**Kick-off: edge-contact prealigner for 300 mm wafers**

Builders and refurbishers of semiconductor tools want a catalogue unit that prepares wafers for a transfer robot. The robot lays a wafer on it. The unit finds the notch, turns it to the commanded angle and hands the wafer back. We plan 200 units a year.

**Wafer**
- SEMI M1, 300 ±0.2 mm, 0.775 mm thick, 0.13 kg.
- Only the rim may be touched, and the wafer must not slip.
- It arrives up to 1.5 mm off centre. It must leave within 0.5 mm of centre, with the remaining offset reported.
- Notch angle within 0.1 degrees, wherever the notch lies on arrival.
- At most 8 s from placing to ready.

**Robot**
- It brings the wafer in level from one end, then lowers it. Its height is good to ±0.5 mm.
- Its blade needs 8 mm free under the seated wafer.
- It reaches wafer planes 150 to 190 mm above the table.

**Space**
- Four M4 table threads on 272.6 x 144.6 mm.
- Body within 310 x 175 mm, plug posts included. Total height 220 mm.
- Turning parts within a 340 mm circle.
- Mass 6.5 kg at most, so that one person can fit it.

**Connections**
- 24 V DC, 6 A (144 W), through the tool's 3W3 D-sub.
- RS-232 through a nine-way D-sub plug.
- The tool's stop circuit cuts the 24 V. Nothing may drop when it does.

**Safety, environment, service**
- A trapped finger must never feel more than 140 N.
- The unit works in clean air at room temperature. Dirt from the drives must be kept from the wafer.
- Fuse, electronics and motors must be reachable without disturbing anything that positions the wafer.

## Design

**Why one set of fingers is not enough**

Three rim supports are the fewest that carry a wafer, and any of them can cover the notch. One turning carrier therefore has a blind spot. I need a second set that lifts the wafer while the first moves aside. Gripping fingers or a shift stage could also centre the wafer, but both put more mechanism beside it. The brief allows 0.5 mm and a reported offset, so I use two passive three-arm spiders.

Each nest just takes a 300.2 mm wafer. A 299.8 mm one has 0.2 mm radial gap. Towards the space between two supports it can move 0.2/cos 60° = 0.4 mm. Play in the tip seats (0.02 mm) and at the arm dowels (0.01 mm) counts double in the same way, and the hub's spigot adds 0.02 mm. That makes 0.48 mm of the 0.5 mm, before any error in the pieces. The wafer can shift at each re-grip, so the controller scans again afterwards.

The tips are acetal. A 57 degree flank guides the wafer down to a ledge that falls about 10 degrees inward, so only the rim touches. The flank and the tip's rounded top together reach far enough for an arrival 1.5 mm off centre.

**Fitting the rim through the sensor**

A lamp below the rim and a line sensor above it see both notch and offset. If the turning axis stood in the middle of the box, the rim would lie 150 mm out and the sensor's post further still, beyond half of 310 mm. I move the axis 63.5 mm towards one end. The sensing line then falls 53.5 mm inside the other end, in a body 280 mm long.

The upper spider must be the one that turns. The lower arms lie at 140.5 to 143 mm and would strike the lamp's shroud, which starts 125.5 mm from the axis. The upper arms pass through a throat from 160 to 174.5 mm. Their outer bars and tips fill 165 to 171.5 mm, with 3 mm free above and 5 mm below. Straight arms at that height would put the hub 1.2 mm under the wafer and leave no room for a blade. So each arm has a 9 mm crank, whose heel clears the shroud by 4.5 mm. The hub's top is at 158.5 mm and the seated rim at 168.7 mm, which gives the blade 10.2 mm over the hub.

The arms are 2.5 mm thick and taper outward from 16 mm. Take 0.42 N at 150 mm and, pessimistically, a uniform width of 6.8 mm from the hub's edge: 0.42 × 108.5³ / (3 × 69,000 × 8.9) = 0.3 mm of sag. The tightest gap under the turning chuck arms is 1.5 mm, over the lowered lift tips.

**Turning without slipping**

Only friction holds the wafer. At a coefficient of 0.12 that is 1.26 N × 0.12 × 150 mm = 23 N mm. The wafer's inertia is 0.00144 kg m², so 600 deg/s² asks 15 N mm. That is my acceleration limit, with a top speed of 360 deg/s.

A 42 mm brushless servo gives 0.07 N m. Through a 16 to 80 tooth belt at 95% that is 0.33 N m, far more than needed. The ratio is there for angle: 5,000 encoder counts directly on the spindle would be 0.072 degrees each, most of the allowance. At 5:1 a count is 0.014 degrees. The encoder cannot see belt errors, so I always reach the notch in the scan's direction.

The spindle is 303 stainless steel, in two 6902 bearings 42 mm apart with a 40 N wave washer. A wafer resting wholly on one tip loads them with 1.26 × 150 / 42 = 4.5 N.

**Lifting without crushing**

The lift seats start 8 mm under the chuck's, so a 10 mm stroke raises the wafer 2 mm above those. The chuck's guide cones still stand 0.8 mm above its underside, but pass outside its rim with about 151.2 − 150.3 = 0.9 mm to spare. A ball screw could run back when the stop circuit cuts the supply, and might need a brake. A Tr8x2 screw is at most 46% efficient and holds by itself. A motor in line under it does not fit: 37.5 mm is free above the base, and motor with encoder is 63 mm long. It stands beside the screw, on a 1:1 belt.

The self-locking screw also keeps its grip on a finger. At 1 A the screw gets 39 N mm, so thrust when freshly greased is 2π × 39 × 0.46 / 2 = 56 N. With the lift's weight that is 60 N. The moving parts hold an estimated 7.2 N mm of energy. A finger of 75 N/mm then sees 60 + √(60² + 2 × 75 × 0.46 × 7.2) = 124 N. At the motor's full 1.7 A the same sum gives about 200 N, so the drive board limits this axis to 1 A. The dry screw at 30% still lifts 37 N against a load of 5 N.

With the power cut the screw would still hold the finger. Its upper end therefore has a socket for a 2.5 mm key, under a plugged 5 mm hole in the cover. The key's 18 mm short leg stands up to 148.5 mm, below chuck arms and wafer. Backing off from 124 N takes less than 124 × 2 / (2π × 0.3) = 132 N mm even with a dry screw. One turn gives 2 mm, more than the 124 / 75 = 1.7 mm by which the finger is squeezed. With the lift more than 3 mm up, its hub and one arm stand in the way of the key's long leg and leave it about 150 degrees toward the front. The key is then turned 120 degrees at a time and set back, three times for a turn.

The same overrun on a 700 N/mm urethane stop peaks at 151 N and 0.22 mm. I design the stops for 170 N. They are set to leave 0.5 mm under the lift arms and 1 mm between the hubs.

A miniature rail alone guides the lift. A screw housing fixed in the deck would fight it, so the housing floats 0.4 mm each way. It is locked only after the nut, wound to the top, has set its place.

**The box**

A deck at 94 mm carries both motors, both bearing cartridges, the rail's upright and the sensor. Motors and sensor stay still, so no cable flexes. The belts run on top of the deck, under the cover. The lift hub's skirt stays in the cover's opening through the whole stroke with 1 mm around it, and the chuck's boss has 1.25 mm in the lift hub.

Base, deck and two side panels are 6.5 mm 6061 plate, about 2.4 kg together. Steel of that thickness would weigh about 7 kg and break the mass limit alone. At 200 a year I want no moulds or dies. Plates, arms and most sensor pieces are milled; hubs, housings, spacers and spindle are turned. The cover is one 1.2 mm sheet of 304, laser-cut and bent round bevelled corners, which leave the four table screws reachable from above. Aluminium is nickel plated or anodised.

Motors, belts, bearings, rail, screw with nut, optical switches, lens and plugs are bought. The drive board carries a 3 A fuse and the motor bridges; the controller board sits at the sensor end.

**Building and opening it**

Cartridges, upright, carriage, motors and belts go onto the deck first, while all sides are open. The deck then goes onto the base, which already holds the boards, and the cover follows. The sensor head is lowered through the shroud with its lead going ahead, and is screwed from the rear. The lift spider is levelled and centred on the spindle with a sleeve; its hub floats 0.3 mm for this. The chuck and stop settings follow, and the panels close last. Either panel comes off alone, with cover, spiders and sensor in place.

**Check against the brief**

Three points of this list stay open and are not in the model: closer centring, a longer lift stroke, if the buyer needs it, and a way out through the rear opening for the lamp board.

- Rim contact: met by the sloping ledges.
- No slip: 15 against 23 N mm; the friction is to be tested.
- Arrival 1.5 mm off: within the reach of flank and rounded top, to be tested.
- Centring: not shown, as nest and fits take 0.48 of 0.5 mm. Before release the errors of tips, arms and hub must be added up, and the fits tightened or the tips set on the spindle; to be tested with real pieces.
- Offset report and notch anywhere: met in principle by scan, re-grip and second scan.
- Angle 0.1 degrees: to be tested, because of the belt.
- 8 s: two scans, a re-grip and a last full turn take up to about 7 s of motion; the total with computing is to be tested.
- Robot height: met, but tight. The wafer enters through 3 mm between tips and jaw, so it has ±1.1 mm against the robot's ±0.5 mm.
- Wafer plane 168.7 mm: met.
- Blade room: met over hub, shroud and the lamp's window, missed over the lowered lift tips, which leave 5.2 mm at the rim. The window lies under the last 22 mm of the wafer. The arms would clear it 2 mm higher too, but it would then leave the blade only 6.7 mm. At 160 mm it leaves 168.7 − 160 − 0.3 = 8.4 mm under a wafer on sagging arms. The blade must pass between the arms, so the controller chooses the re-grip to leave its path free. The buyer must say before release whether the blade can pass between the lift arms, which never turn; if not, the lift needs at least 8 − 5.2 + 0.3 = 3.1 mm more stroke, with chuck and sensor head as much higher and the nut lower on its carriage, as it now stops 1.7 mm under the screw's housing.
- Table holes: met for plain 7 mm cap heads, which clear the cover by 0.2 mm. Body 280 x 159 mm, height 196 mm, swept circle 309 mm: met.
- Mass: 5.2 kg is my nominal figure and the sum of pieces is nearer 5.6 kg. Both are under 6.5 kg; to be weighed.
- Supply and plugs: met; I expect 1.8 A at most behind the 3 A fuse.
- Power cut: met; the screw holds the lift and the chuck has nothing to drop.
- Finger: 124 N estimated against 140 N at the lift, to be tested. The turning arms push with just 470 / 125 = 4 N beside the shroud, but their impact at full speed must be worked out before release. With the power cut, a key through the cover winds the lift back by hand.
- Clean air: the drives are covered and below the wafer, but the box is vented; particle counts are to be tested.
- Service: met for fuse, drive board, controller board, switches and motors, and for the sensor board, which lifts off its two dowels once the cap and the board's two screws are off; missed for the lamp board, which needs the sensor head and shroud off first. Before release it must be made to come out through the rear opening instead; how it then finds the lens's focus has to be worked out.

Three more weak spots stay open. Only the controller stops the lift from rising into the chuck arms; a further flag and switch on the spindle must block the lift's bridge while an arm is in its way. The lift arms' posts have an outer wall of just 0.65 mm beside the tip screw's bore, and must grow outward, where there is room. The acetal tips will wear and are made to be replaced, but for the lift tip over the cover both spiders must come off, and the lift spider must then be centred again. That tip needs a fastening that can be reached with the spiders in place.

design.py (build123d, millimetres) builds the pieces and their assembly, and ends with product, the parts list, where each made piece names the folder of its shop programs. Its other words: bodies: what moves as one, the first standing still; joins: how the copies of a body hold; joints: a tree, each at 0 in the pose drawn; after: joints that move first; stops: copies that meet at the end of a range; couples: gears, screws, belts and cables; cables: drawn only; order: each copy with the way it comes from, and how far; show: about six seconds of the product at work; in_place: wound, tied or threaded where it sits; carries: the load of its use; yearly: how many are made in a year; spec: the ratings, loads, sizes and flows of such a product; drives: what moves each axis; tools: tool points with their payload; unit: two parts of one bought reducer or screw. Part 1 of 3:

FILE: design.py
"""Edge-contact prealigner for 300 mm wafers: a turning chuck spider, a lifting spider and an optical edge sensor on a closed box."""
import math

from build123d import *


# ---------------------------------------------------------------- fasteners
PITCH = {1.6: 0.35, 2: 0.4, 2.5: 0.45, 3: 0.5, 4: 0.7, 5: 0.8, 6: 1, 8: 1.25}
CLEARANCE = {1.6: 1.8, 2: 2.4, 2.5: 2.9, 3: 3.4, 4: 4.5}
COUNTERBORE = {2.5: (5, 2.7), 3: (6, 3.2), 4: (8, 4.2)}  # diameter, depth
CAP_HEAD = {1.6: (3, 1.5), 2.5: (4.5, 2), 3: (5.5, 2.5), 4: (7, 3)}  # diameter, key
BUTTON_HEAD = {2.5: (4.7, 1.4, 1.5), 3: (5.7, 1.65, 2), 8: (14, 4.4, 5)}  # diameter, height, key
SUNK_HEAD = {1.6: 3, 2: 4.48, 2.5: 5.6}  # diameter: ISO 7046 for M1.6, else ISO 10642
WASHER = (7, 0.5)  # M3: diameter, thickness
DOWEL, DOWEL_LENGTH, DOWEL_DEPTH, DOWEL_PLAY, DOWEL_TIGHT = 3, 10, 6, 0.03, 0.02
DOWEL_SEAT = DOWEL - DOWEL_TIGHT
LEAD_IN, SLEEVE_EDGE, HOLE_EDGE = 0.4, 0.3, 0.3
# depths of blind threads
EDGE_THREAD, UPRIGHT_THREAD, CARRIAGE_THREAD, VANE_THREAD, SUPPORT_THREAD = 7.5, 9, 9, 6, 8
POST_THREAD_DEPTH, CAP_THREAD, SHROUD_THREAD = 7.5, 3.8, 5.8

# ---------------------------------------------------------------- box
LENGTH, WIDTH, HEIGHT = 280, 152, 140
PLATE, SHEET, BEND_R, WING_R, BEVEL = 6.5, 1.2, 1.2, 2.5, 12
INNER_Y = WIDTH / 2 - PLATE
COVER_Y, COVER_GAP, COVER_LOW = 75.4, 0.3, HEIGHT - SHEET
EAR_R, MOUNT_D = 3.5, 4.5
MOUNT_HOLES = [(sx * 136.3, sy * 72.3) for sx in (-1, 1) for sy in (-1, 1)]
PANEL_X, PANEL_LOW, FOOT_SCREW_Z, NOTCH_PLAY, NOTCH_RELIEF = 114.5, 0.5, 3.7, 0.1, 2  # the panels stand clear of the tool's table
PRY_XS, PRY_L, PRY_NOTCH, PRY_HOLLOW = (-50, 50), 14, (3.2, 2.5), (10, 3)  # rear panel; notch: radius, height; hollow behind it: width, depth
SCREW_XS = (-101.5, 0, 101.5)
DECK_LOW, DECK_LENGTH, DECK_CORNER = 94, 272, 10  # deck's length
DECK_TOP = DECK_LOW + PLATE
PANEL_SCREWS = [(x, z) for z in (FOOT_SCREW_Z, DECK_LOW + PLATE / 2) for x in SCREW_XS]
FLANGE_XS, FLANGE_ZS = (-120.7, 120.7), (18.5, 126)
FLANGE_SCREWS = [(x, z) for x in FLANGE_XS for z in FLANGE_ZS]
BAR_W, BAR_T, BAR_TOP, BAR_SCREW_Z = 10, COVER_Y - SHEET - INNER_Y, 132, DECK_LOW + PLATE / 2
TOP_SCREW_Y, COVER_HOLE = 72.6, 3.2
VENT_COUNT, VENT_TALL, VENT_PITCH, VENT_W = 17, 10, 6, 3
VENT_FOOT, VENT_TOPS = 13, (89.5, 66.5)
VENTS = [((k - VENT_COUNT // 2) * VENT_PITCH, VENT_TOPS[k >= VENT_TALL]) for k in range(VENT_COUNT)]  # y, top
PEEP_HOLES, PEEP_D = [(28, 75.5), (51, 75.5)], 5
VACUUM_PORT = (32, 72)  # only blanked: the edge-contact version uses no vacuum

# D-sub plugs to IEC 60807-3, shells E and A: x, post spacing, shell width, flange width, dimples
COM, POWER = (32.5, 25, 17.9, 30.8, 3), (76.7, 33.3, 26.3, 39.1, 5)
DSUB_Z, DSUB_WEB, DSUB_HIGH, DSUB_LONG, DSUB_REAR, DSUB_PLAY = 46.2, 1.2, 9.3, 6, 5.5, 0.3
DSUB_POCKET = (3, 15.5, 3.5)  # added to the flange's width, height, corner radius
POST_THREAD, POST_PITCH, POST_HOLE = 2.84, 0.635, 3.1  # 4-40 UNC
COM_PINS = [((k - 2) * 2.77, 1.42) for k in range(5)] + [((k - 1.5) * 2.77, -1.42) for k in range(4)]
POWER_PINS = [(k * 6.86, 0) for k in (-1, 0, 1)]

# ---------------------------------------------------------------- spiders
AXIS = (63.5, 0)
CHUCK_ANGLE, LIFT_ANGLE, STROKE, HANDOVER = -33.2, -34.3, 10, 60
THIRDS = (0, 120, 240)
HUB_D, HUB_EDGE, OPENING_D = 83, 0.3, 85
LIFT_TOP, LIFT_BORE, SKIRT_LOW, SKIRT_BORE = 143, 40, 127, 67.5  # skirt
HUB_T, HUB_GAP, BOSS_D, BOSS_LOW = 4.5, 1, 37.5, 138  # the upper stop is set to this gap between the hubs with a feeler gauge
CHUCK_TOP = LIFT_TOP + STROKE + HUB_GAP + HUB_T
# The lift hub floats this far each way on its spigot and screws. It is levelled, centred by a setting sleeve between the spindle's flange and its own bore,
# and then locked; the holes in the chuck's rim pass a key to its screws
CENTRING = 0.3
ARM_T, ARM_ROOT, ARM_NECK, ARM_W, ARM_PLAY = 2.5, 16, 6.8, 5.5, 0.1
ARM_START, ARM_CORNER, ARM_BLEND, ARM_END_R = 23, 3.2, 3.2, 0.5
ARM_SCREW, ARM_SCREW_R = 2, 30.5
ARM_PIN_RS, ARM_PIN, ARM_PIN_LENGTH, ARM_PIN_DEPTH, ARM_PIN_PLAY = (25.5, 35.5), 2, 4, 5.5, 0.02
# SEMI M1 wafer, 300 +-0.2, with a rounded rim that reaches over the foot of a guide cone: each nest just takes the largest wafer.
WAFER_D, WAFER_PLAY, RIM_REACH = 300, 0.2, 0.15
GUIDE_FOOT, GUIDE_TOP, TIP_HIGH, SEAT_HIGH, LEDGE_LOW = 2.4, 0.6, 4, 1.2, 0.5  # a rounded top and one straight flank of 57 degrees lead in a wafer that lies up to 2 aside
TIP_IN, TIP_OUT, TIP_TURNED = 5, 2, 6.2
KEY_L, KEY_W, KEY_H, KEY_EDGE, KEY_PLAY, KEY_SEAT = 5.2, 2.8, 1.3, 0.2, 0.02, 1.4
TIP_SCREW, TIP_SCREW_L, TIP_SCREW_X, TIP_THREAD, TIP_CORE, TIP_ACCESS_D = 1.6, 4, -0.3, 3.35, 3.9, 3.3
TIP_R = (WAFER_D + WAFER_PLAY) / 2 - RIM_REACH + GUIDE_FOOT
TIP_SCREW_AT = (TIP_R + TIP_SCREW_X, 0)
ARM_END = TIP_R + TIP_OUT
CRANK_START, CRANK_RISE, CRANK_SLOPE, CRANK_HEEL, CRANK_FILLET, CRANK_HOLE = 112.5, 9, 49, 121, 3, (116.5, 2)
HEEL_ROUND, TIP_ROUND = 1.2, 0.8  # blends on the heel's upright edges and on the top of a guide cone
CRANK_END = CRANK_START + CRANK_RISE / math.tan(math.radians(CRANK_SLOPE))
STALK_START, STALK_RISE, STALK_HOLE_D, STALK_HOLE_Z = TIP_R - TIP_IN, 16.5, 5, 9.7
CHUCK_TAPER, LIFT_TAPER = (HUB_D / 2, CRANK_START - 0.5), (54, STALK_START - 1.5)
CHUCK_ARM_TAPS, LIFT_ARM_TAPS = (46, 101.5), (46, 132)
HUB_SCREW_R, HUB_SCREW_SINK, HUB_CENTRE_HOLE, HUB_DOWEL = 12.7, 6.5, 2.8, (12.7, 0)
RIM_HOLE_R, RIM_HOLE_D, RIM_HOLE_TURN = 38, 4.4, 30
LIFT_SCREW_R, LIFT_SCREW_TURN, LEVEL_TURN, LIFT_SCREW_SINK, LEVEL_SINK, LEVEL_CLEAR = 37.5, -56, -46, 4.5, 6, 4.2

# ---------------------------------------------------------------- sensor head
POST_BACK, POST_FRONT, JAW_END, POST_W = -126.5, -108.5, -66, 13
JAW_LOW, POST_TOP, THROAT_R = 174.5, 187, 3.2
POST_MID = (POST_BACK + POST_FRONT) / 2
SENSE_X = AXIS[0] - WAFER_D / 2
SLIT_W, SLIT_DEEP, SLIT_END, SLIT_R = 1.5, 2.5, -97, 6
LAND_L, LAND_H, LAND_PLAY = 24, 2.5, 0.15  # the sensor board's seat stands up through the cap plate
LAND_SCREWS, LAND_PINS = [(-9, -2.8), (9, 2.8)], [(-9, 3.7), (9, -3.7)]  # from the sensing line
LAND_PIN, LAND_PIN_LENGTH, LAND_PIN_DEPTH, LAND_PIN_PLAY = 2.5, 8, 5.5, 0.05
WELL, PLUG_POCKET, PLUG_WINDOW = (12, 7, 13.5), (9, 10, 9.5), (6, 10)  # length, width, depth under the land
BORE_X, CABLE_BORE, CABLE_HOLE, HEAD_CORE = -118.5, 8.5, 10, 0.8  # both leads have JST SH plugs, 7 x 2.8 at most, at both ends, which pass post and bushes
BUSH, BUSH_FLANGE = (8, CABLE_HOLE + 0.08, PLATE - 0.1), (12, 1)  # bore, outside, length; diameter, thickness
POST_TOP_XS, POST_SCREWS = (-106, -69.5), [(-111.5, 108), (-111.5, 128)]  # the post's screws (x, z) face the rear opening
CAP_BACK, CAP_FRONT, CAP_W, CAP_T, CAP_CORNER, CAP_EDGE, CAP_PLATE_T = -124, -35.5, 74, 7, 6.5, 1.2, 2
CAP_X, CAP_L = (CAP_BACK + CAP_FRONT) / 2, CAP_FRONT - CAP_BACK
CAP_POCKET = (CAP_L - 3, 50, 5, 5)  # length, width, depth, corner radius
CAP_SCREWS = [(x, y) for x in (-32, 32) for y in (-31, 31)]
SHROUD_BACK, SHROUD_FRONT, SHROUD_W, SHROUD_H, SHROUD_LAND, SHROUD_SLOPE, SHROUD_ROUND = -129.5, -62, 57, 19.5, 0.5, 49, 4
SHROUD_X, SHROUD_L = (SHROUD_BACK + SHROUD_FRONT) / 2, SHROUD_FRONT - SHROUD_BACK
SHROUD_CROWN = SHROUD_W - 2 * (SHROUD_H - SHROUD_LAND) / math.tan(math.radians(SHROUD_SLOPE))
SHROUD_SLOT = (SHROUD_L - 3.6, POST_W + 1, 1.6)  # length, width, corner radius
SHROUD_ROOM = (SHROUD_L - 3.6, 28, 4.2, 12)  # length, width, corner radius, height
SHROUD_SCREWS = [(x, y) for x in (-24, 24) for y in (-19, 19)]
LAMP_L, LAMP_W, LAMP_LOW, LAMP_DUCT, LAMP_SCREW_Y, LAMP_FOOT_X = 43, 26, 134, (28, 11), 9, 17.5
SUPPORT_L, CHEEK_L, LAMP_FOOT_Y = 2 * (SENSE_X - POST_FRONT), 16, 8
FRAME_W, FRAME_TOP, FRAME_EDGE, FRAME_NOSE, FRAME_FOOT, FRAME_CHANNEL = 9, 160, 0.8, 1.8, (14, 4, 3.2), (34, 4.5)
LENS = (38, 6, 1.5)

# ---------------------------------------------------------------- drives
BELT_PITCH, BELT_W, BELT_BACK, PITCH_LINE = 2, 6, 0.5, 0.254  # 2GT
MOTOR_TEETH, SPINDLE_TEETH, SCREW_TEETH = 16, 80, 16
CHUCK_BELT, LIFT_BELT, CHUCK_MOTOR_WAY = 232, 124, 38
PULLEY_LOW, PULLEY_HUB, PULLEY_FLANGE, PULLEY_FACE, SET_SCREW_Z, FLAT = 102.5, 7, 1, 7, 3.5, 0.5
PULLEY_TOP = PULLEY_LOW + PULLEY_HUB + 2 * PULLEY_FLANGE + PULLEY_FACE
SCREW_PULLEY_LOW = PULLEY_LOW + PULLEY_HUB  # this pulley has its hub on top, so that the belt runs close to the bearings
SCREW_PULLEY_TOP = PULLEY_TOP + PULLEY_HUB
MOTOR_SIDE, MOTOR_BODY, ENCODER_D, ENCODER_L, MOTOR_SHAFT, MOTOR_SHAFT_L = 42, 47, 36, 16, 5, 24
MOTOR_PILOT, MOTOR_HOLES = 22, 31  # NEMA 17
MOTOR_IN, MOTOR_OUT = 5, 1  # travel from the taut belt; 4.1 inward lets a belt over the flanges
SPINDLE_BEARING, SCREW_BEARING = (15, 28, 7, 19.2), (5, 13, 4, 7.6)  # 6902, 695: bore, outside, width, inner ring
SPINDLE_BEARING_ZS, SCREW_BEARING_ZS = (45.5, 87.5), (81.5, 95.5)
# The lead screw's upper bearing is a flanged F695, clamped in the housing by a retainer that stands clear of the deck: it holds the screw both ways.
# The lower outer ring slides, clear of the lip. A wave washer pushes it down, as the lift's weight does, and preloads the pair back to back:
# 13 to 22 N for any end play, with spacer and collar 0.05 off their lengths.
BEARING_RIM, RIM_PLAY, RING_FLOAT = (15, 1), 0.2, 0.3  # the bearing's flange: diameter, thickness
# bearing, outside, flange, flange thickness, screw circle radius, first screw's angle, top of the lip, top of the upper bearing
SPINDLE_HOUSING = (SPINDLE_BEARING, 34, 52, 7, 22, 0, SPINDLE_BEARING_ZS[0], SPINDLE_BEARING_ZS[1] + SPINDLE_BEARING[2])
SCREW_HOUSING = (SCREW_BEARING, 18, 36, 7, 14, 90, SCREW_BEARING_ZS[0] - RING_FLOAT, SCREW_BEARING_ZS[1] + SCREW_BEARING[2])
LIP, LIP_W, PILOT_PLAY = 1.5, 2, 0.04
SPINDLE_WAVE, SCREW_WAVE = (1.2, 0.4, 1.6, 2.2, 40), (1, 0.2, 1.2, 1.6, 20)  # wave washers: fitted height, thickness, width, free height, newtons
# The rail alone locates the lift. The lead screw's housing floats this far each way in the deck and on its screws, and finds its place from the nut
# at the top of the stroke; it is then locked through three holes in its retainer.
ALIGNING, SCREW_OPENING, LOCK_ACCESS, CLAMP_TURN = 0.4, 19, 6, 60
SPINDLE_RETAINER, SCREW_RETAINER = (DECK_TOP - SPINDLE_HOUSING[-1] - SPINDLE_WAVE[0], 1.5), (2, 4)  # nose, flange
SCREW_RETAINER_LOW, RETAINER_GAP = SCREW_HOUSING[-1] + SCREW_RETAINER[0], 0.5  # the gap lies between a housing's top and its retainer's flange
SPACER_L = SPINDLE_BEARING_ZS[1] - SPINDLE_BEARING_ZS[0] - SPINDLE_BEARING[2]
COLLAR_L = PULLEY_LOW - SPINDLE_HOUSING[-1]
FLAG_T, FLAG_DISC, FLAG_REACH, FLAG_W, TAB_WASHER_T = 1, 26, 22.5, 4, 1
KEYWAY = (4, 1.5, 8.5)  # width, depth, length to the end radius's centre
FLAG_LOW = SPINDLE_BEARING_ZS[0] - COLLAR_L - FLAG_T
SPINDLE_LOW, SPINDLE_BORE, SPINDLE_STEP, SPINDLE_NECK, SPINDLE_FLANGE, SPINDLE_FLANGE_T = 30, 7, 52, 20, 34, 7
SPINDLE_PITCH, SPINDLE_RELIEF, SPIGOT_D, SPIGOT_L, FLAT_L = 1, (38, 40.5, 13.5), 12, 2.5, 6  # relief: from, to, diameter
JOURNAL, WAIST = 14.995, (55.5, 84.5, 14.7)  # the seats slide into their bearings, and the lock nut clamps the rings; waist between them: from, to, diameter
SCREW_AXIS, SCREW_D, SCREW_LEAD, SCREW_LOW, SCREW_TOP = (19, -36), 8, 2, 44, SCREW_PULLEY_TOP + 8
# With the power cut, a key through a plugged hole in the cover winds the lift by hand. The plug's head stays beside the lowered lift arm.
HAND_KEY, HAND_HOLE, HAND_PLUG = (2.5, 3), 5, (7, 0.8, 2.2)  # key and depth of its socket; hole; plug: head's diameter and height, shank's length
UPRIGHT_X, UPRIGHT_T, UPRIGHT_YS, UPRIGHT_SCREW_YS, UPRIGHT_DOWEL_YS = 26, 10, (-15, 42), (8, 27), (-10, 37)
RAIL_W, RAIL_H, RAIL_L, RAIL_PITCH, RAIL_MID = 12, 8, 65, 25, 61  # size 12 miniature rail, tapped M4 from below
BLOCK_W, BLOCK_L, BLOCK_H, BLOCK_HOLES, BLOCK_THREAD, BLOCK_MID = 27, 34.7, 13, (20, 15), 3.5, 62.5
RAIL_SHOULDER, BLOCK_SHOULDER = 1.5, (4.5, 2)  # datum edges for the reference sides of rail (height) and block (width, height)
RAIL_SCREW_ZS = [RAIL_MID + k * RAIL_PITCH for k in (-1, 0, 1)]
BLOCK_SCREWS = [(sy * BLOCK_HOLES[0] / 2, BLOCK_MID + sz * BLOCK_HOLES[1] / 2) for sy in (-1, 1) for sz in (-1, 1)]
CARRIAGE_T, CARRIAGE_W, CARRIAGE_LOW, CARRIAGE_TOP, CARRIAGE_FILLET = 10, 30, 48, 121, 4.5
CARRIAGE_X = UPRIGHT_X - BLOCK_H - CARRIAGE_T
CARRIAGE_MID = CARRIAGE_X + CARRIAGE_T / 2
CARRIAGE_SCREW_Y, CARRIAGE_DOWEL_Y, BLOCK_SCREW_SINK = 4.5, 11.5, 3
NUT_BLOCK, NUT_HOLE_Y = (12, 34, 20), 10
WING_TOP, WING_MID = CARRIAGE_LOW + NUT_BLOCK[2], CARRIAGE_LOW + NUT_BLOCK[2] / 2
LIFT_SPIGOT = 1.5
# The stops are bolts with hard urethane bumpers of 700 N/mm, in line with the lift and near its nut. They are set and locked from the front opening,
# the lower one to a 0.5 feeler gauge where a lift arm is nearest to the cover. An overrun at full speed and current, with a freshly greased screw,
# ends at 151 N and 0.22 into a bumper, which leaves 0.28 under the arms or 0.78 between the hubs.
STOP_BOLT, STOP_KEY, STOP_HEAD, STOP_NUT, BUMPER_D, BUMPER_H = 6, 10, 4, 3, 9, 3
LOWER_STOP_AT, LOWER_STOP_L, UPPER_STOP_AT, UPPER_STOP_L = (CARRIAGE_MID, -46), 40, (CARRIAGE_MID, -59), 25
SWITCH_LEAD = 1  # each limit switch trips this far before its stop, and the controller creeps the rest by the encoder
SWITCH_HOLE, SWITCH_BASE, SWITCH_H, LIMIT_Y, VANE_H, VANE_REACH, VANE_SCREW_Z = 9.5, (24.5, 6.3, 3.1), 10.8, 28, 6, 18, 5
LIMIT_ZS, HOME_Z = (WING_MID - VANE_H / 2 + SWITCH_LEAD, WING_MID + VANE_H / 2 + STROKE - SWITCH_LEAD), FLAG_LOW + FLAG_T / 2
WING_YS = (UPPER_STOP_AT[1] - STOP_BOLT, LIMIT_Y - FLAG_T / 2)
# Each switch sits on a pin, and has its one screw where a key reaches it.
LIMIT_PINS, LIMIT_SCREWS = ([(LIMIT_Y + s * SWITCH_HOLE, z) for z in LIMIT_ZS] for s in (-1, 1))
HOME_SCREW, HOME_PIN = (0, HOME_Z - SWITCH_HOLE), (0, HOME_Z + SWITCH_HOLE)
DECK_WINDOWS = [(CARRIAGE_MID, 0, CARRIAGE_T + 4, CARRIAGE_W + 4, 4.2), (-36, 34, 44, 44, 8)]  # x, y, length, width, corner radius

# ---------------------------------------------------------------- boards
BOARD_T, STANDOFF_H, BOARD_HOLE = 1.6, 6, 3.2
BOARD_LOW = PLATE + STANDOFF_H
BOARD_TOP = BOARD_LOW + BOARD_T
DRIVE_AT, DRIVE_SIZE, CONTROL_AT, CONTROL_SIZE, BOARD_INSET = (87, -31), (92, 70), (-56, 23), (100, 76), 4
SENSOR_BOARD = (-122, -64, 30)  # from x, to x, width
# JST headers: pitch, added length, width, header's height, height with the plug, rows
XH, VH, SH, PHD = (2.5, 4.9, 5.8, 7, 10, 1), (3.96, 3.9, 8.5, 9.4, 16.5, 1), (1, 3, 2.9, 4.3, 6.3, 1), (2, 3.9, 5, 6.5, 8.8, 2)
VH_ROW, VH_HOLE = 0.55, 1.7  # the pins of a JST VH header stand off its middle
# x and y on the board, angle, series, ways
DRIVE_SOCKETS = {"power": (-7, -19, 0, VH, 2), "chuck motor": (20, 28, 0, VH, 3), "lift motor": (-22, 1, 180, VH, 3), "link": (-40, -5, 90, PHD, 20)}
CONTROL_SOCKETS = {"link": (44, -12, 90, PHD, 20), "lift encoder": (26, -32, 0, XH, 8), "com": (4, -32, 0, XH, 4), "low": (44, 14, 90, XH, 4), "high": (32, 14, 90, XH, 5),
                   "home": (32, 32, 0, XH, 4), "chuck encoder": (10, 32, 0, XH, 8), "lamp": (-36, -24, 0, SH, 2), "sensor": (-44, 20, 90, SH, 6)}
LINK_WAYS = ["+5V", "+5V", "GND", "GND", *[f"{axis}_{signal}" for axis in ("LIFT", "CHUCK") for signal in ("CURRENT", "FAULT", "EN3", "EN2", "EN1", "PWM3", "PWM2", "PWM1")]]
SENSOR_WAYS = ["+3V3", "GND", "START", "CLOCK", "VIDEO", "GND"]
HOLDERS, HOLDER_Z = [(13, -8, 105), (-25, -63, 0), (30, 53, 0)], 39  # x, y and angle of each; height of the cables in them
LINK_D, HOLDER_SIZE = 5.2, 6  # the link cable, 20 cores of 0.9 in a sheath; the thickest cable that a holder takes
EARTH_AT, LUG_T, LOCK_WASHER_T = (34, -24), 0.8, 0.4

STANDING, HANGING = (Align.CENTER, Align.CENTER, Align.MIN), (Align.CENTER, Align.CENTER, Align.MAX)
UP, DOWN, EAST, WEST, NORTH, SOUTH = (0, 0, 1), (0, 0, -1), (1, 0, 0), (-1, 0, 0), (0, 1, 0), (0, -1, 0)


def polar(radius, angle, centre=(0, 0)):
    return centre[0] + radius * math.cos(math.radians(angle)), centre[1] + radius * math.sin(math.radians(angle))


def three(radius, first=0, centre=(0, 0)):
    return [polar(radius, first + a, centre) for a in THIRDS]


def corners(size, centre=(0, 0), inset=0):
    return [(centre[0] + sx * (size[0] / 2 - inset), centre[1] + sy * (size[1] / 2 - inset)) for sx in (-1, 1) for sy in (-1, 1)]


def pitch_radius(teeth):
    return teeth * BELT_PITCH / 2 / math.pi


def centre_distance(length, small, large):
    r, big = pitch_radius(small), pitch_radius(large)
    free = length - math.pi * (r + big)
    return round((free + math.sqrt(free ** 2 - 8 * (big - r) ** 2)) / 4, 2)


CHUCK_SPAN, LIFT_SPAN = centre_distance(CHUCK_BELT, MOTOR_TEETH, SPINDLE_TEETH), centre_distance(LIFT_BELT, MOTOR_TEETH, SCREW_TEETH)
CHUCK_MOTOR, LIFT_MOTOR = polar(CHUCK_SPAN, CHUCK_MOTOR_WAY, AXIS), polar(LIFT_SPAN, 180, SCREW_AXIS)
MOTOR_SEATS = ((CHUCK_MOTOR, CHUCK_MOTOR_WAY), (LIFT_MOTOR, 180))
CARTRIDGES = ((AXIS, SPINDLE_HOUSING), (SCREW_AXIS, SCREW_HOUSING))
DECK_BORES = ((AXIS, SPINDLE_HOUSING[1]), (SCREW_AXIS, SCREW_OPENING))
STANDOFFS = corners(DRIVE_SIZE, DRIVE_AT, BOARD_INSET) + corners(CONTROL_SIZE, CONTROL_AT, BOARD_INSET)
UPRIGHT_MID = UPRIGHT_X + UPRIGHT_T / 2
UPRIGHT_SCREWS, UPRIGHT_DOWELS = [(UPRIGHT_MID, y) for y in UPRIGHT_SCREW_YS], [(UPRIGHT_MID, y) for y in UPRIGHT_DOWEL_YS]
SPINDLE_FLANGE_SCREWS, SCREW_FLANGE_SCREWS = (three(*sizes[4:6], centre) for centre, sizes in CARTRIDGES)
RETAINER_SCREWS = three(SCREW_HOUSING[4], SCREW_HOUSING[5] + CLAMP_TURN, SCREW_AXIS)
CABLE_HOLES = [(BORE_X, 0), (SENSE_X, 0)]
LAMP_FEET, LAMP_DOWELS = ([(SENSE_X + s * LAMP_FOOT_X, s * side * LAMP_FOOT_Y) for s in (-1, 1)] for side in (-1, 1))
LAMP_SCREWS = [(0, s * LAMP_SCREW_Y) for s in (-1, 1)]
TONGUE_SCREWS = [(CARRIAGE_MID - AXIS[0], s * CARRIAGE_SCREW_Y) for s in (-1, 1)]
TONGUE_DOWELS = [(CARRIAGE_MID - AXIS[0], s * CARRIAGE_DOWEL_Y) for s in (-1, 1)]
ARM_SCREWS, ARM_PINS = three(ARM_SCREW_R), [p for r in ARM_PIN_RS for p in three(r)]


# ================================================================ features
def facing(way, points):
    """Places on a face whose outward normal is `way`."""
    return [Location(Plane(origin=p, z_dir=way)) for p in points]


def level(z, points, way=UP):
    return facing(way, [(x, y, z) for x, y in points])


def bore(places, d, depth):
    with Locations(*places):
        Cylinder(d / 2, depth, align=HANGING, mode=Mode.SUBTRACT)


def lead_in(places, d, size=LEAD_IN):
    with Locations(*places):
        Cone(d / 2 - size, d / 2 + size, 2 * size, align=HANGING, mode=Mode.SUBTRACT)


def tapped(places, size, depth):
    """A blind thread, with its core hole three pitches deeper."""
    bore(places, size, depth)
    bore(places, size - PITCH[size], depth + 3 * PITCH[size])


def reamed(places, d, depth):
    """A blind dowel hole, with the drilled room that the reamer needs under it."""
    bore(places, d, depth)
    bore(places, round(d - 0.2, 1), depth + 0.9)


def counterbored(places, size, through, depth=None):
    bore(places, CLEARANCE[size], through)
    bore(places, COUNTERBORE[size][0], depth or COUNTERBORE[size][1])


def floating_sizes(room):
    """Hole and counterbore that let an M3 cap screw shift by `room` each way."""
    return 3 + 2 * room, CAP_HEAD[3][0] + 2 * room + 0.1


def floating(places, room, through, depth=COUNTERBORE[3][1]):
    hole, sink = floating_sizes(room)
    bore(places, hole, through)
    bore(places, sink, depth)


def countersunk(places, size, through):
    bore(places, CLEARANCE[size], through)
    with Locations(*places):
        Cone(CLEARANCE[size] / 2, SUNK_HEAD[size] / 2, (SUNK_HEAD[size] - CLEARANCE[size]) / 2, align=HANGING, mode=Mode.SUBTRACT)


def section(profile):
    """The half section of a turned piece, from (radius, z) points."""
    with BuildSketch(Plane.XZ) as sketch:
        Polygon(*profile, align=None)
    return sketch.sketch


def near(vertices, points):
    return [v for v in vertices if any(math.hypot(v.X - x, v.Y - y) < 0.01 for x, y in points)]


def dee(width, grow=0):
    """The outline of a D-sub shell: 10 degree flanks, wide side up."""
    with BuildSketch() as sketch:
        Trapezoid(width + 1 + 2.4 * grow, DSUB_HIGH + 2 * grow, 80, rotation=180)
        fillet(sketch.vertices(), 2.7 + grow)
    return sketch.sketch


# ================================================================ box
def make_base_plate():
    notch = PANEL_X + NOTCH_PLAY
    with BuildPart() as base:
        with BuildSketch():
            RectangleRounded(LENGTH, WIDTH, EAR_R)
            with Locations((0, -WIDTH / 2), (0, WIDTH / 2)):
                Rectangle(2 * notch, 2 * PLATE, mode=Mode.SUBTRACT)
            with Locations(*corners((2 * (notch - NOTCH_RELIEF), 2 * INNER_Y))):  # cutter reliefs behind the panels
                Circle(NOTCH_RELIEF, mode=Mode.SUBTRACT)
        extrude(amount=PLATE)
        bore(level(PLATE, MOUNT_HOLES), MOUNT_D, PLATE)
        lead_in(level(PLATE, MOUNT_HOLES), MOUNT_D, HOLE_EDGE)
        bore(level(PLATE, [LOWER_STOP_AT]), STOP_BOLT, PLATE)
        bore(level(PLATE, STANDOFFS + [EARTH_AT] + [place[:2] for place in HOLDERS]), 3, PLATE)
        bore(level(PLATE, UPRIGHT_DOWELS), DOWEL + DOWEL_PLAY, PLATE)
        counterbored(level(0, UPRIGHT_SCREWS, DOWN), 4, PLATE)
        for side in (-1, 1):
            tapped(facing((0, side, 0), [(x, side * INNER_Y, FOOT_SCREW_Z) for x in SCREW_XS]), 2.5, EDGE_THREAD)
    return base.part


def panel_blank():
    """What both panels share. Y is up, and the outer face lies at z = PLATE. Each comes off alone, with cover, spiders and sensor left in place."""
    with BuildPart(mode=Mode.PRIVATE) as blank:
        with BuildSketch():
            with Locations((0, PANEL_LOW)):
                Rectangle(2 * PANEL_X, COVER_LOW - PANEL_LOW, align=(Align.CENTER, Align.MIN))
        extrude(amount=PLATE)
        counterbored(level(PLATE, PANEL_SCREWS), 2.5, PLATE)
        tapped(facing(NORTH, [(x, COVER_LOW, TOP_SCREW_Y - INNER_Y) for x in SCREW_XS]), 3, EDGE_THREAD)
    return blank.part


def make_rear_panel():  # it opens the controller, the switches, the chuck's motor and the sensor head's screws
    radius, high = PRY_NOTCH
    with BuildPart() as panel:
        add(panel_blank())
        with BuildSketch():
            with Locations(*[(x, PANEL_LOW + high - radius) for x in PRY_XS]):
                SlotCenterToCenter(PRY_L, 2 * radius)
        extrude(amount=PLATE, mode=Mode.SUBTRACT)
        with BuildSketch():
            with Locations(*[(x, PANEL_LOW) for x in PRY_XS]):
                SlotCenterToCenter(PRY_L, PRY_HOLLOW[0])
        extrude(amount=PRY_HOLLOW[1], mode=Mode.SUBTRACT)
    return panel.part


def make_flange_bar():  # ties a flange of the cover to the deck
    with BuildPart() as bar:
        with BuildSketch():
            with Locations((0, PLATE)):
                Rectangle(BAR_W, BAR_TOP - PLATE, align=(Align.CENTER, Align.MIN))
        extrude(amount=BAR_T)
        bore(level(BAR_T, [(0, z) for z in FLANGE_ZS]), 3, BAR_T)
        countersunk(level(BAR_T, [(0, BAR_SCREW_Z)]), 2.5, BAR_T)
    return bar.part


def make_connector_panel():  # it opens the fuse, the drive board, the lift's motor and its stops
    with BuildPart() as panel:
        add(panel_blank())
        bore(level(PLATE, [VACUUM_PORT]), 8, PLATE)
        for x, posts, shell, flange, _ in (COM, POWER):
            with BuildSketch():
                with Locations((x, DSUB_Z)):
                    RectangleRounded(flange + DSUB_POCKET[0], *DSUB_POCKET[1:])
            extrude(amount=PLATE - DSUB_WEB, mode=Mode.SUBTRACT)
            extrude(Pos(x, DSUB_Z) * dee(shell, DSUB_PLAY), amount=PLATE, dir=UP, mode=Mode.SUBTRACT)
            bore(level(PLATE, [(x + s * posts / 2, DSUB_Z) for s in (-1, 1)]), POST_HOLE, PLATE)
    return panel.part


def make_deck():
    with BuildPart() as deck:
        with BuildSketch():
            RectangleRounded(DECK_LENGTH, 2 * INNER_Y, DECK_CORNER)
            for x, y, *size in DECK_WINDOWS:
                with Locations((x, y)):
                    RectangleRounded(*size, mode=Mode.SUBTRACT)
            for centre, way in MOTOR_SEATS:  # the motors slide to take and tension their belts
                middle = polar((MOTOR_OUT - MOTOR_IN) / 2, way, centre)
                with Locations(middle):
                    SlotCenterToCenter(MOTOR_IN + MOTOR_OUT, MOTOR_PILOT + 0.2, rotation=way, mode=Mode.SUBTRACT)
                with Locations(*corners((MOTOR_HOLES, MOTOR_HOLES), middle)):
                    SlotCenterToCenter(MOTOR_IN + MOTOR_OUT, CLEARANCE[3], rotation=way, mode=Mode.SUBTRACT)
        extrude(amount=PLATE)
        for centre, d in [*DECK_BORES, *[(centre, CABLE_HOLE) for centre in CABLE_HOLES]]:
            bore(level(PLATE, [centre]), d, PLATE)
            lead_in(level(0, [centre], DOWN), d)
        bore(level(PLATE, SPINDLE_FLANGE_SCREWS + LAMP_FEET), CLEARANCE[3], PLATE)
        floating(level(PLATE, SCREW_FLANGE_SCREWS), ALIGNING, PLATE)
        bore(level(PLATE, RETAINER_SCREWS), CLEARANCE[4], PLATE)  # the retainer's screws float with the housing
        bore(level(PLATE, UPRIGHT_SCREWS), CLEARANCE[4], PLATE)
        bore(level(PLATE, UPRIGHT_DOWELS + LAMP_DOWELS), DOWEL + DOWEL_PLAY, PLATE)
        bore(level(PLATE, [UPPER_STOP_AT]), STOP_BOLT, PLATE)
        for side in (-1, 1):
            tapped(facing((0, side, 0), [(x, side * INNER_Y, PLATE / 2) for x in SCREW_XS + FLANGE_XS]), 2.5, EDGE_THREAD)
    return deck.part


WALL_LOW, FLANGE_X = PLATE + COVER_GAP, PANEL_X + 0.5
WING_HIGH, WING_RELIEF, K_FACTOR = COVER_LOW - 0.2, 1.2, {BEND_R: 0.38, WING_R: 0.43}
BEND_OUT, WING_OUT = BEND_R + SHEET, WING_R + SHEET
BEND_SETBACK = WING_OUT * math.tan(math.radians(22.5))
FOLD_Y = COVER_Y - BEVEL - BEND_SETBACK - WING_RELIEF  # half the length of the fold between top and end wall
TOP_SCREWS = [(x, s * TOP_SCREW_Y) for s in (-1, 1) for x in SCREW_XS]


def cover_top():
    """The flat top of the cover, as far as its two folds."""
    x, y = LENGTH / 2 - BEND_OUT, COVER_Y
    half = [(x, -(y - BEVEL + BEND_OUT)), (x, y - BEVEL + BEND_OUT), (LENGTH / 2 - BEVEL, y)]
    outline = [(LENGTH / 2 - BEVEL, -y), *half]
    with BuildSketch(mode=Mode.PRIVATE) as top:
        Polygon(*outline, *[(-px, -py) for px, py in outline], align=None)
        fillet(near(top.vertices(), corners((LENGTH - 2 * BEVEL, 2 * y))), WING_OUT)
    return top.sketch


def make_cover():
    """Top and both end walls from one sheet; each wall has two wings that bend round the bevelled corners."""
    with BuildPart() as wall:
        with BuildSketch(Plane.XY.offset(WALL_LOW)) as plan:
            for inset, mode in ((0, Mode.ADD), (SHEET, Mode.SUBTRACT)):
                with BuildSketch(mode=mode) as ring:
                    Rectangle(LENGTH - 2 * inset, 2 * (COVER_Y - inset))
                    chamfer(ring.vertices(), BEVEL - inset * (2 - math.sqrt(2)))
                    fillet(ring.vertices(), WING_OUT - inset)
            with Locations((FLANGE_X, 0)):
                Rectangle(LENGTH, LENGTH, align=(Align.MAX, Align.CENTER), mode=Mode.SUBTRACT)
        extrude(amount=WING_HIGH - WALL_LOW)
        with BuildSketch(Plane.XY.offset(HEIGHT - BEND_OUT)):  # the seams over the wings stay open, with a relief at each end of the fold
            Rectangle(2 * LENGTH, 2 * (FOLD_Y + WING_RELIEF))
        extrude(amount=BEND_OUT, mode=Mode.SUBTRACT)
        with BuildSketch(Plane.XZ):
            with Locations((LENGTH / 2 - BEND_OUT, HEIGHT - BEND_OUT)):
                Circle(BEND_OUT)
                Circle(BEND_R, mode=Mode.SUBTRACT)
                Rectangle(BEND_OUT, BEND_OUT, align=Align.MIN, mode=Mode.INTERSECT)
        extrude(amount=FOLD_Y, both=True)
        bore(facing(SOUTH, [(x, -COVER_Y, z) for x, z in FLANGE_SCREWS if x > 0]), CLEARANCE[3], 2 * COVER_Y)
    with BuildPart() as cover:
        with BuildSketch(Plane.XY.offset(COVER_LOW)):
            add(cover_top())
            with Locations(AXIS):
                Circle(OPENING_D / 2, mode=Mode.SUBTRACT)
            with Locations((SHROUD_X, 0)):
                RectangleRounded(*SHROUD_ROOM[:3], mode=Mode.SUBTRACT)
            with Locations(SCREW_AXIS):  # way for a key to the lead screw
                Circle(HAND_HOLE / 2, mode=Mode.SUBTRACT)
            with Locations(*TOP_SCREWS, *[(SHROUD_X + x, y) for x, y in SHROUD_SCREWS]):
                Circle(COVER_HOLE / 2, mode=Mode.SUBTRACT)
        extrude(amount=SHEET)
        with PolarLocations(0, 2):  # the plain wall at the sensor end
            add(wall.part)
        with BuildSketch(Plane.YZ.offset(LENGTH / 2)):
            for y, top in VENTS:
                with Locations((y, (VENT_FOOT + top) / 2)):
                    SlotOverall(top - VENT_FOOT, VENT_W, rotation=90)
            with Locations(*PEEP_HOLES):
                Circle(PEEP_D / 2)
        extrude(amount=-SHEET, mode=Mode.SUBTRACT)
    return cover.part


# ================================================================ spiders
def arm_pockets():
    with BuildSketch() as pockets:
        with PolarLocations(ARM_START - ARM_PLAY, 3):
            RectangleRounded(30, ARM_ROOT + 2 * ARM_PLAY, ARM_CORNER, align=(Align.MIN, Align.CENTER))
    return pockets.sketch


def arm_seats():
    """Pockets in a hub's top for three arms, each with two dowels and a screw from below."""
    extrude(arm_pockets(), amount=-ARM_T, mode=Mode.SUBTRACT)
    reamed(level(0, ARM_PINS), ARM_PIN + ARM_PIN_PLAY, ARM_PIN_DEPTH)
    countersunk(level(-HUB_T, ARM_SCREWS, DOWN), ARM_SCREW, HUB_T)


CHUCK_HUB_H, LIFT_HUB_H = CHUCK_TOP - BOSS_LOW, LIFT_TOP - SKIRT_LOW
CHUCK_MOUTHS = [([(0, 0)], HUB_CENTRE_HOLE), (three(HUB_SCREW_R, 60), COUNTERBORE[3][0]), (three(RIM_HOLE_R, RIM_HOLE_TURN), RIM_HOLE_D)]  # chamfered holes in the chuck's top


def make_chuck_hub():
    r, boss, low, e = HUB_D / 2, BOSS_D / 2, -CHUCK_HUB_H, HUB_EDGE
    recess = SPIGOT_D / 2
    with BuildPart() as hub:
        revolve(section([(0, 0), (r - e, 0), (r, -e), (r, e - HUB_T), (r - e, -HUB_T), (boss, -HUB_T), (boss, low + LEAD_IN), (boss - LEAD_IN, low),
                         (recess + LEAD_IN, low), (recess, low + LEAD_IN), (recess, low + SPIGOT_L + 0.5), (0, low + SPIGOT_L + 0.5)]), Axis.Z)
        arm_seats()
        bore(level(0, [(0, 0)]), HUB_CENTRE_HOLE, CHUCK_HUB_H)
        counterbored(level(0, three(HUB_SCREW_R, 60)), 3, CHUCK_HUB_H, HUB_SCREW_SINK)
        bore(level(0, three(RIM_HOLE_R, RIM_HOLE_TURN)), RIM_HOLE_D, HUB_T)
        for points, d in CHUCK_MOUTHS:
            lead_in(level(0, points), d, HOLE_EDGE)
        reamed(level(low, [HUB_DOWEL], DOWN), DOWEL + DOWEL_PLAY, DOWEL_DEPTH)
    return hub.part


def make_lift_hub():
    r, inner, skirt, low, e = HUB_D / 2, LIFT_BORE / 2, SKIRT_BORE / 2, -LIFT_HUB_H, HUB_EDGE
    with BuildPart() as hub:
        revolve(section([(inner + e, 0), (r - e, 0), (r, -e), (r, low + LEAD_IN), (r - LEAD_IN, low), (skirt + LEAD_IN, low), (skirt, low + LEAD_IN),
                         (skirt, -HUB_T), (inner, -HUB_T), (inner, -e)]), Axis.Z)
        arm_seats()
        floating(level(0, three(LIFT_SCREW_R, LIFT_SCREW_TURN)), CENTRING, LIFT_HUB_H, LIFT_SCREW_SINK)
        bore(level(0, three(LIFT_SCREW_R, LEVEL_TURN)), 4, LIFT_HUB_H)
        bore(level(0, three(LIFT_SCREW_R, LEVEL_TURN)), LEVEL_CLEAR, LEVEL_SINK)
    return hub.part


def arm_plan(taper):
    """An arm seen from above: a wide root, a long taper and a narrow end. X is the radius."""
    neck = taper[1] + 1.3
    edge = [(ARM_START, ARM_ROOT / 2), (taper[0], ARM_ROOT / 2), (taper[1], ARM_NECK / 2), (neck, ARM_W / 2), (ARM_END, ARM_W / 2)]
    with BuildSketch() as plan:
        Polygon(*[(x, -y) for x, y in edge], *edge[::-1], align=None)
        fillet([v for v in plan.vertices() if abs(v.X - ARM_START) < 0.01], ARM_CORNER)
        fillet([v for v in plan.vertices() if abs(v.X - neck) < 0.01], ARM_BLEND)
        fillet([v for v in plan.vertices() if abs(v.X - ARM_END) < 0.01], ARM_END_R)
    return plan.sketch


def arm_holes(taps):
    bore(level(0, [(r, 0) for r in ARM_PIN_RS]), ARM_PIN + ARM_PIN_PLAY, ARM_T)
    bore(level(0, [(ARM_SCREW_R, 0)]), ARM_SCREW, ARM_T)
    bore(level(0, [(r, 0) for r in taps]), 3, ARM_T)


def tip_key(play=0):
    """The key under a tip. Its screw stands at the outer end, so a tip goes on one way only."""
    with BuildSketch(mode=Mode.PRIVATE) as key:
        with Locations((TIP_SCREW_X + (KEY_W - KEY_L) / 2, 0)):
            SlotOverall(KEY_L + 2 * play, KEY_W + 2 * play)
    return key.sketch


def tip_seat(top):
    extrude(Pos(TIP_R, 0, top) * tip_key(KEY_PLAY), amount=KEY_SEAT, dir=DOWN, mode=Mode.SUBTRACT)
    bore(level(top, [TIP_SCREW_AT]), CLEARANCE[TIP_SCREW], ARM_T)


HEEL_W = ARM_W + 0.1  # the heel's rounds run out through the arm's sides


def heel_relief(top):
    """The room under a chuck arm's outer bar, which wraps round the heel and blends into the bar."""
    start = CRANK_HEEL - HEEL_ROUND
    with BuildPart(mode=Mode.PRIVATE) as relief:
        with BuildSketch(Plane.XY.offset(-ARM_T)):
            with Locations((start, 0)):
                Rectangle(ARM_END, ARM_ROOT, align=(Align.MIN, Align.CENTER))
            with Locations((CRANK_HEEL, 0)):
                RectangleRounded(ARM_ROOT, HEEL_W, HEEL_ROUND, align=(Align.MAX, Align.CENTER), mode=Mode.SUBTRACT)
        extrude(amount=ARM_T + top)
        fillet([e for e in relief.edges().group_by(Axis.Z)[-1] if abs(e.center().Y) < HEEL_W / 2 and e.center().X < ARM_END], CRANK_FILLET)
    return relief.part


def make_chuck_arm():
    under = CRANK_RISE - ARM_T
    with BuildPart() as arm:
        with BuildSketch(Plane.XZ):
            Polygon((ARM_START, -ARM_T), (ARM_END, -ARM_T), (ARM_END, CRANK_RISE), (CRANK_END, CRANK_RISE), (CRANK_START, 0), (ARM_START, 0), align=None)
        extrude(amount=ARM_ROOT, both=True)
        add(heel_relief(under), mode=Mode.SUBTRACT)
        extrude(arm_plan(CHUCK_TAPER), amount=2 * CRANK_RISE, both=True, mode=Mode.INTERSECT)
        arm_holes(CHUCK_ARM_TAPS)
        bore(level(CRANK_RISE, [(CRANK_HOLE[0], 0)]), CRANK_HOLE[1], CRANK_RISE + ARM_T)
        tip_seat(CRANK_RISE)
        countersunk(level(under, [TIP_SCREW_AT], DOWN), TIP_SCREW, ARM_T)
    return arm.part


def make_lift_arm():
    with BuildPart() as arm:
        with BuildSketch(Plane.XZ):
            Polygon((ARM_START, -ARM_T), (ARM_END, -ARM_T), (ARM_END, STALK_RISE), (STALK_START, STALK_RISE), (STALK_START, 0), (ARM_START, 0), align=None)
            with Locations(((STALK_START + ARM_END) / 2, STALK_HOLE_Z)):
                Circle(STALK_HOLE_D / 2, mode=Mode.SUBTRACT)
        extrude(amount=ARM_ROOT, both=True)
        extrude(arm_plan(LIFT_TAPER), amount=2 * STALK_RISE, both=True, mode=Mode.INTERSECT)
        arm_holes(LIFT_ARM_TAPS)
        tip_seat(STALK_RISE)
        bore(level(-ARM_T, [TIP_SCREW_AT], DOWN), TIP_ACCESS_D, STALK_RISE)  # way for the tip's screw and its key
    return arm.part


TIP_PROFILE = [(0, TIP_HIGH), (GUIDE_TOP, TIP_HIGH), (GUIDE_FOOT, SEAT_HIGH), (TIP_TURNED, LEDGE_LOW), (TIP_TURNED, 0)]


def make_tip():
    """A guide cone on a ledge that falls away under the wafer, so that only the rim is touched."""
    with BuildPart() as tip:
        revolve(section([*TIP_PROFILE, (0, 0)]), Axis.Z)
        fillet(tip.edges().filter_by(GeomType.CIRCLE).sort_by(Axis.Z)[-1], TIP_ROUND)
        with BuildSketch():
            with Locations(((TIP_OUT - TIP_IN) / 2, 0)):
                RectangleRounded(TIP_IN + TIP_OUT, ARM_W, ARM_END_R)
        extrude(amount=TIP_HIGH, mode=Mode.INTERSECT)
        extrude(tip_key(), amount=KEY_H, dir=DOWN)
        chamfer(tip.edges().group_by(Axis.Z)[0], KEY_EDGE)
        screw = level(-KEY_H, [(TIP_SCREW_X, 0)], DOWN)
        bore(screw, TIP_SCREW, TIP_THREAD)
        bore(screw, TIP_SCREW - PITCH[TIP_SCREW], TIP_CORE)
    return tip.part


# ================================================================ spindle and bearing cartridges
SPINDLE_HIGH = BOSS_LOW - SPINDLE_LOW  # the flange's face, from the threaded end

def spindle_profile(stock=0):
    """Outside of the spindle from its threaded end; stock is left on the journal for grinding."""
    r, seat, c = SPINDLE_BEARING[0] / 2, JOURNAL / 2 + stock, LEAD_IN
    start, end, relief = SPINDLE_RELIEF
    shoulder, flange, spigot = PULLEY_TOP - SPINDLE_LOW, SPINDLE_HIGH - SPINDLE_FLANGE_T, (SPIGOT_D - PILOT_PLAY) / 2
    return [(r - 0.8, 0), (r, 0.8), (r, start - SPINDLE_LOW), (relief / 2, start - SPINDLE_LOW), (relief / 2, end - SPINDLE_LOW), (seat, end - SPINDLE_LOW),
            (seat, shoulder), (SPINDLE_NECK / 2, shoulder), (SPINDLE_NECK / 2, flange), (SPINDLE_FLANGE / 2, flange), (SPINDLE_FLANGE / 2, SPINDLE_HIGH - c),
            (SPINDLE_FLANGE / 2 - c, SPINDLE_HIGH), (spigot, SPINDLE_HIGH), (spigot, SPINDLE_HIGH + SPIGOT_L - c), (spigot - c, SPINDLE_HIGH + SPIGOT_L)]


def make_spindle():
    r = SPINDLE_BORE / 2
    with BuildPart() as spindle:
        revolve(section([(r, 1), (r + 0.58, 0), *spindle_profile(), (r + 0.5, SPINDLE_HIGH + SPIGOT_L), (r + 0.5, SPINDLE_STEP), (r, SPINDLE_STEP - 0.18)]), Axis.Z)
        with BuildSketch(Plane.XY.offset(WAIST[0] - SPINDLE_LOW)):
            Circle(SPINDLE_NECK / 2)
            Circle(WAIST[2] / 2, mode=Mode.SUBTRACT)
        extrude(amount=WAIST[1] - WAIST[0], mode=Mode.SUBTRACT)
        bore(level(SPINDLE_HIGH, three(HUB_SCREW_R, 60)), 3, SPINDLE_FLANGE_T)
        bore(level(SPINDLE_HIGH, [HUB_DOWEL]), DOWEL_SEAT, SPINDLE_FLANGE_T)
        with Locations((SPINDLE_BEARING[0] / 2, 0, PULLEY_LOW + SET_SCREW_Z - SPINDLE_LOW)):  # flat for the pulley's set screw
            Box(2 * FLAT, 10, FLAT_L, mode=Mode.SUBTRACT)
        with BuildSketch(Plane.YZ.offset(SPINDLE_BEARING[0] / 2)):  # keyway that clocks the home flag
            SlotCenterToCenter(2 * KEYWAY[2], KEYWAY[0], rotation=90)
        extrude(amount=-KEYWAY[1], mode=Mode.SUBTRACT)
    return spindle.part


RIM_SEAT_D, RIM_SEAT_Z = BEARING_RIM[0] + RIM_PLAY, SCREW_HOUSING[-1] - BEARING_RIM[1] - DECK_LOW


def housing_profiles(sizes, retainer_low, play=0, flanged=False):
    """Outside and inside of a bearing housing, each from the top down; z = 0 is the flange's face under the deck. flanged: with a seat for its upper bearing's flange."""
    bearing, outside, flange, flange_t, _, _, seat, _ = sizes
    r, neck, floor, c = bearing[1] / 2, (outside - play) / 2, seat - DECK_LOW, LEAD_IN
    top, low, wide = retainer_low - RETAINER_GAP - DECK_LOW, floor - LIP, RIM_SEAT_D / 2
    mouth = [(wide + c, top), (wide, top - c), (wide, RIM_SEAT_Z), (r + SLEEVE_EDGE, RIM_SEAT_Z), (r, RIM_SEAT_Z - SLEEVE_EDGE)] if flanged else [(r + c, top), (r, top - c)]
    return ([(neck - c, top), (neck, top - c), (neck, 0), (flange / 2, 0), (flange / 2, -flange_t), (outside / 2, -flange_t), (outside / 2, low)],
            [*mouth, (r, floor), (r - LIP_W, floor), (r - LIP_W, low)])


SPINDLE_HOUSING_PROFILES, SCREW_HOUSING_PROFILES = housing_profiles(SPINDLE_HOUSING, DECK_TOP, PILOT_PLAY), housing_profiles(SCREW_HOUSING, SCREW_RETAINER_LOW, flanged=True)


def bearing_housing(sizes, profiles, threads):
    outer, inner = profiles
    with BuildPart() as housing:
        revolve(section(outer + inner[::-1]), Axis.Z)
        bore(level(0, threads), 3, sizes[3])
    return housing.part


SPINDLE_HOUSING_THREADS, SCREW_HOUSING_THREADS = three(SPINDLE_HOUSING[4]), three(SCREW_HOUSING[4]) + three(SCREW_HOUSING[4], CLAMP_TURN)


def make_spindle_housing():
    return bearing_housing(SPINDLE_HOUSING, SPINDLE_HOUSING_PROFILES, SPINDLE_HOUSING_THREADS)


def make_screw_housing():
    return bearing_housing(SCREW_HOUSING, SCREW_HOUSING_PROFILES, SCREW_HOUSING_THREADS)


def retainer_profiles(sizes, mouth, nose, thick):
    """Outside and inside of a retainer, from its nose up; z = 0 is the underside of its flange. mouth: the bore that its nose enters."""
    r, flange = mouth / 2 - 0.05, sizes[2]
    return [(r - LEAD_IN, -nose), (r, LEAD_IN - nose), (r, 0), (flange / 2, 0), (flange / 2, thick)], [(mouth / 2 - LIP_W, z) for z in (-nose, thick)]


def retainer(sizes, mouth, nose, thick):
    outer, inner = retainer_profiles(sizes, mouth, nose, thick)
    with BuildPart() as ring:
        revolve(section(outer + inner[::-1]), Axis.Z)
        bore(level(thick, three(sizes[4])), CLEARANCE[3], thick)
    return ring.part


def make_spindle_retainer():
    return retainer(SPINDLE_HOUSING, SPINDLE_BEARING[1], *SPINDLE_RETAINER)


LOCK_ACCESS_HOLES = three(SCREW_HOUSING[4], CLAMP_TURN)


def make_screw_retainer():
    nose, thick = SCREW_RETAINER
    with BuildPart() as ring:
        add(retainer(SCREW_HOUSING, RIM_SEAT_D, nose, thick))
        bore(level(thick, LOCK_ACCESS_HOLES), LOCK_ACCESS, thick)
    return ring.part


# bore, outside, length
INNER_SPACER, SPACER_RIM = (15.1, SPINDLE_BEARING[1] - 0.6, SPACER_L), 3  # its rim keeps it on the housing's axis until the spindle enters
SPINDLE_COLLAR, SCREW_COLLAR = (15.1, 23, COLLAR_L), (5.1, 7.8, SCREW_PULLEY_LOW - SCREW_HOUSING[-1])
OUTER_SPACER = (10.5, SCREW_BEARING[1] - 0.1, SCREW_COLLAR[2] - SCREW_WAVE[0])
COLLAR_NOSE = (19, 2)  # diameter and length of the end that bears on the inner ring


def sleeve(inside, outside, length, edge=SLEEVE_EDGE):
    with BuildPart() as tube:
        with BuildSketch():
            Circle(outside / 2)
            Circle(inside / 2, mode=Mode.SUBTRACT)
        extrude(amount=length)
        if edge:
            chamfer(tube.edges().filter_by(GeomType.CIRCLE), edge)
    return tube.part


def make_inner_spacer():
    inside, outside, length = INNER_SPACER
    with BuildPart() as spacer:
        add(sleeve(inside, COLLAR_NOSE[0], length))
        add(Pos(0, 0, COLLAR_NOSE[1]) * sleeve(inside + 1, outside, SPACER_RIM))
    return spacer.part


def make_spindle_collar():
    inside, outside, length = SPINDLE_COLLAR
    with BuildPart() as collar:
        add(sleeve(inside, outside, length - COLLAR_NOSE[1]))
        add(sleeve(inside, COLLAR_NOSE[0], length))
    return collar.part


def make_screw_collar():
    return sleeve(*SCREW_COLLAR)


def make_outer_spacer():
    return sleeve(*OUTER_SPACER)


def keyed_bore():
    with BuildSketch(mode=Mode.PRIVATE) as hole:
        Circle(SPINDLE_BEARING[0] / 2 + 0.1)
        with Locations((SPINDLE_BEARING[0] / 2 - KEYWAY[1] + 0.2, 0)):
            Rectangle(3, KEYWAY[0] - 0.2, align=(Align.MIN, Align.CENTER), mode=Mode.SUBTRACT)
    return hole.sketch


def make_home_flag():
    with BuildPart() as flag:
        with BuildSketch():
            Circle(FLAG_DISC / 2)
            Rectangle(FLAG_REACH, FLAG_W, align=(Align.MAX, Align.CENTER))
            add(keyed_bore(), mode=Mode.SUBTRACT)
        extrude(amount=FLAG_T)
    return flag.part


# ================================================================ lift
def make_upright():
    """Local x and y are the product's y and z; the rail's face is z = 0."""
    with BuildPart() as upright:
        with BuildSketch():
            with Locations((UPRIGHT_YS[0], PLATE)):
                Rectangle(UPRIGHT_YS[1] - UPRIGHT_YS[0], DECK_LOW - PLATE, align=Align.MIN)
        extrude(amount=UPRIGHT_T)
        with BuildSketch():  # the rail is pushed against this shoulder
            with Locations((UPRIGHT_YS[0], PLATE)):
                Rectangle(-RAIL_W / 2 - UPRIGHT_YS[0], DECK_LOW - PLATE, align=Align.MIN)
        extrude(amount=-RAIL_SHOULDER)
        counterbored(level(UPRIGHT_T, [(0, z) for z in RAIL_SCREW_ZS]), 4, UPRIGHT_T)
        bore(level(UPRIGHT_T, LIMIT_SCREWS + [HOME_SCREW]), 3, UPRIGHT_T)
        reamed(level(0, LIMIT_PINS, DOWN) + level(UPRIGHT_T, [HOME_PIN]), DOWEL_SEAT, DOWEL_DEPTH)
        for way, z in ((SOUTH, PLATE), (NORTH, DECK_LOW)):
            tapped(facing(way, [(y, z, UPRIGHT_T / 2) for y in UPRIGHT_SCREW_YS]), 4, UPRIGHT_THREAD)
            bore(facing(way, [(y, z, UPRIGHT_T / 2) for y in UPRIGHT_DOWEL_YS]), DOWEL_SEAT, DOWEL_DEPTH)
    return upright.part


NUT_SCREWS = [(SCREW_AXIS[1] + s * NUT_HOLE_Y, WING_MID) for s in (-1, 1)]
VANE_SCREW_ZS = (WING_MID - VANE_SCREW_Z, WING_MID + VANE_SCREW_Z)
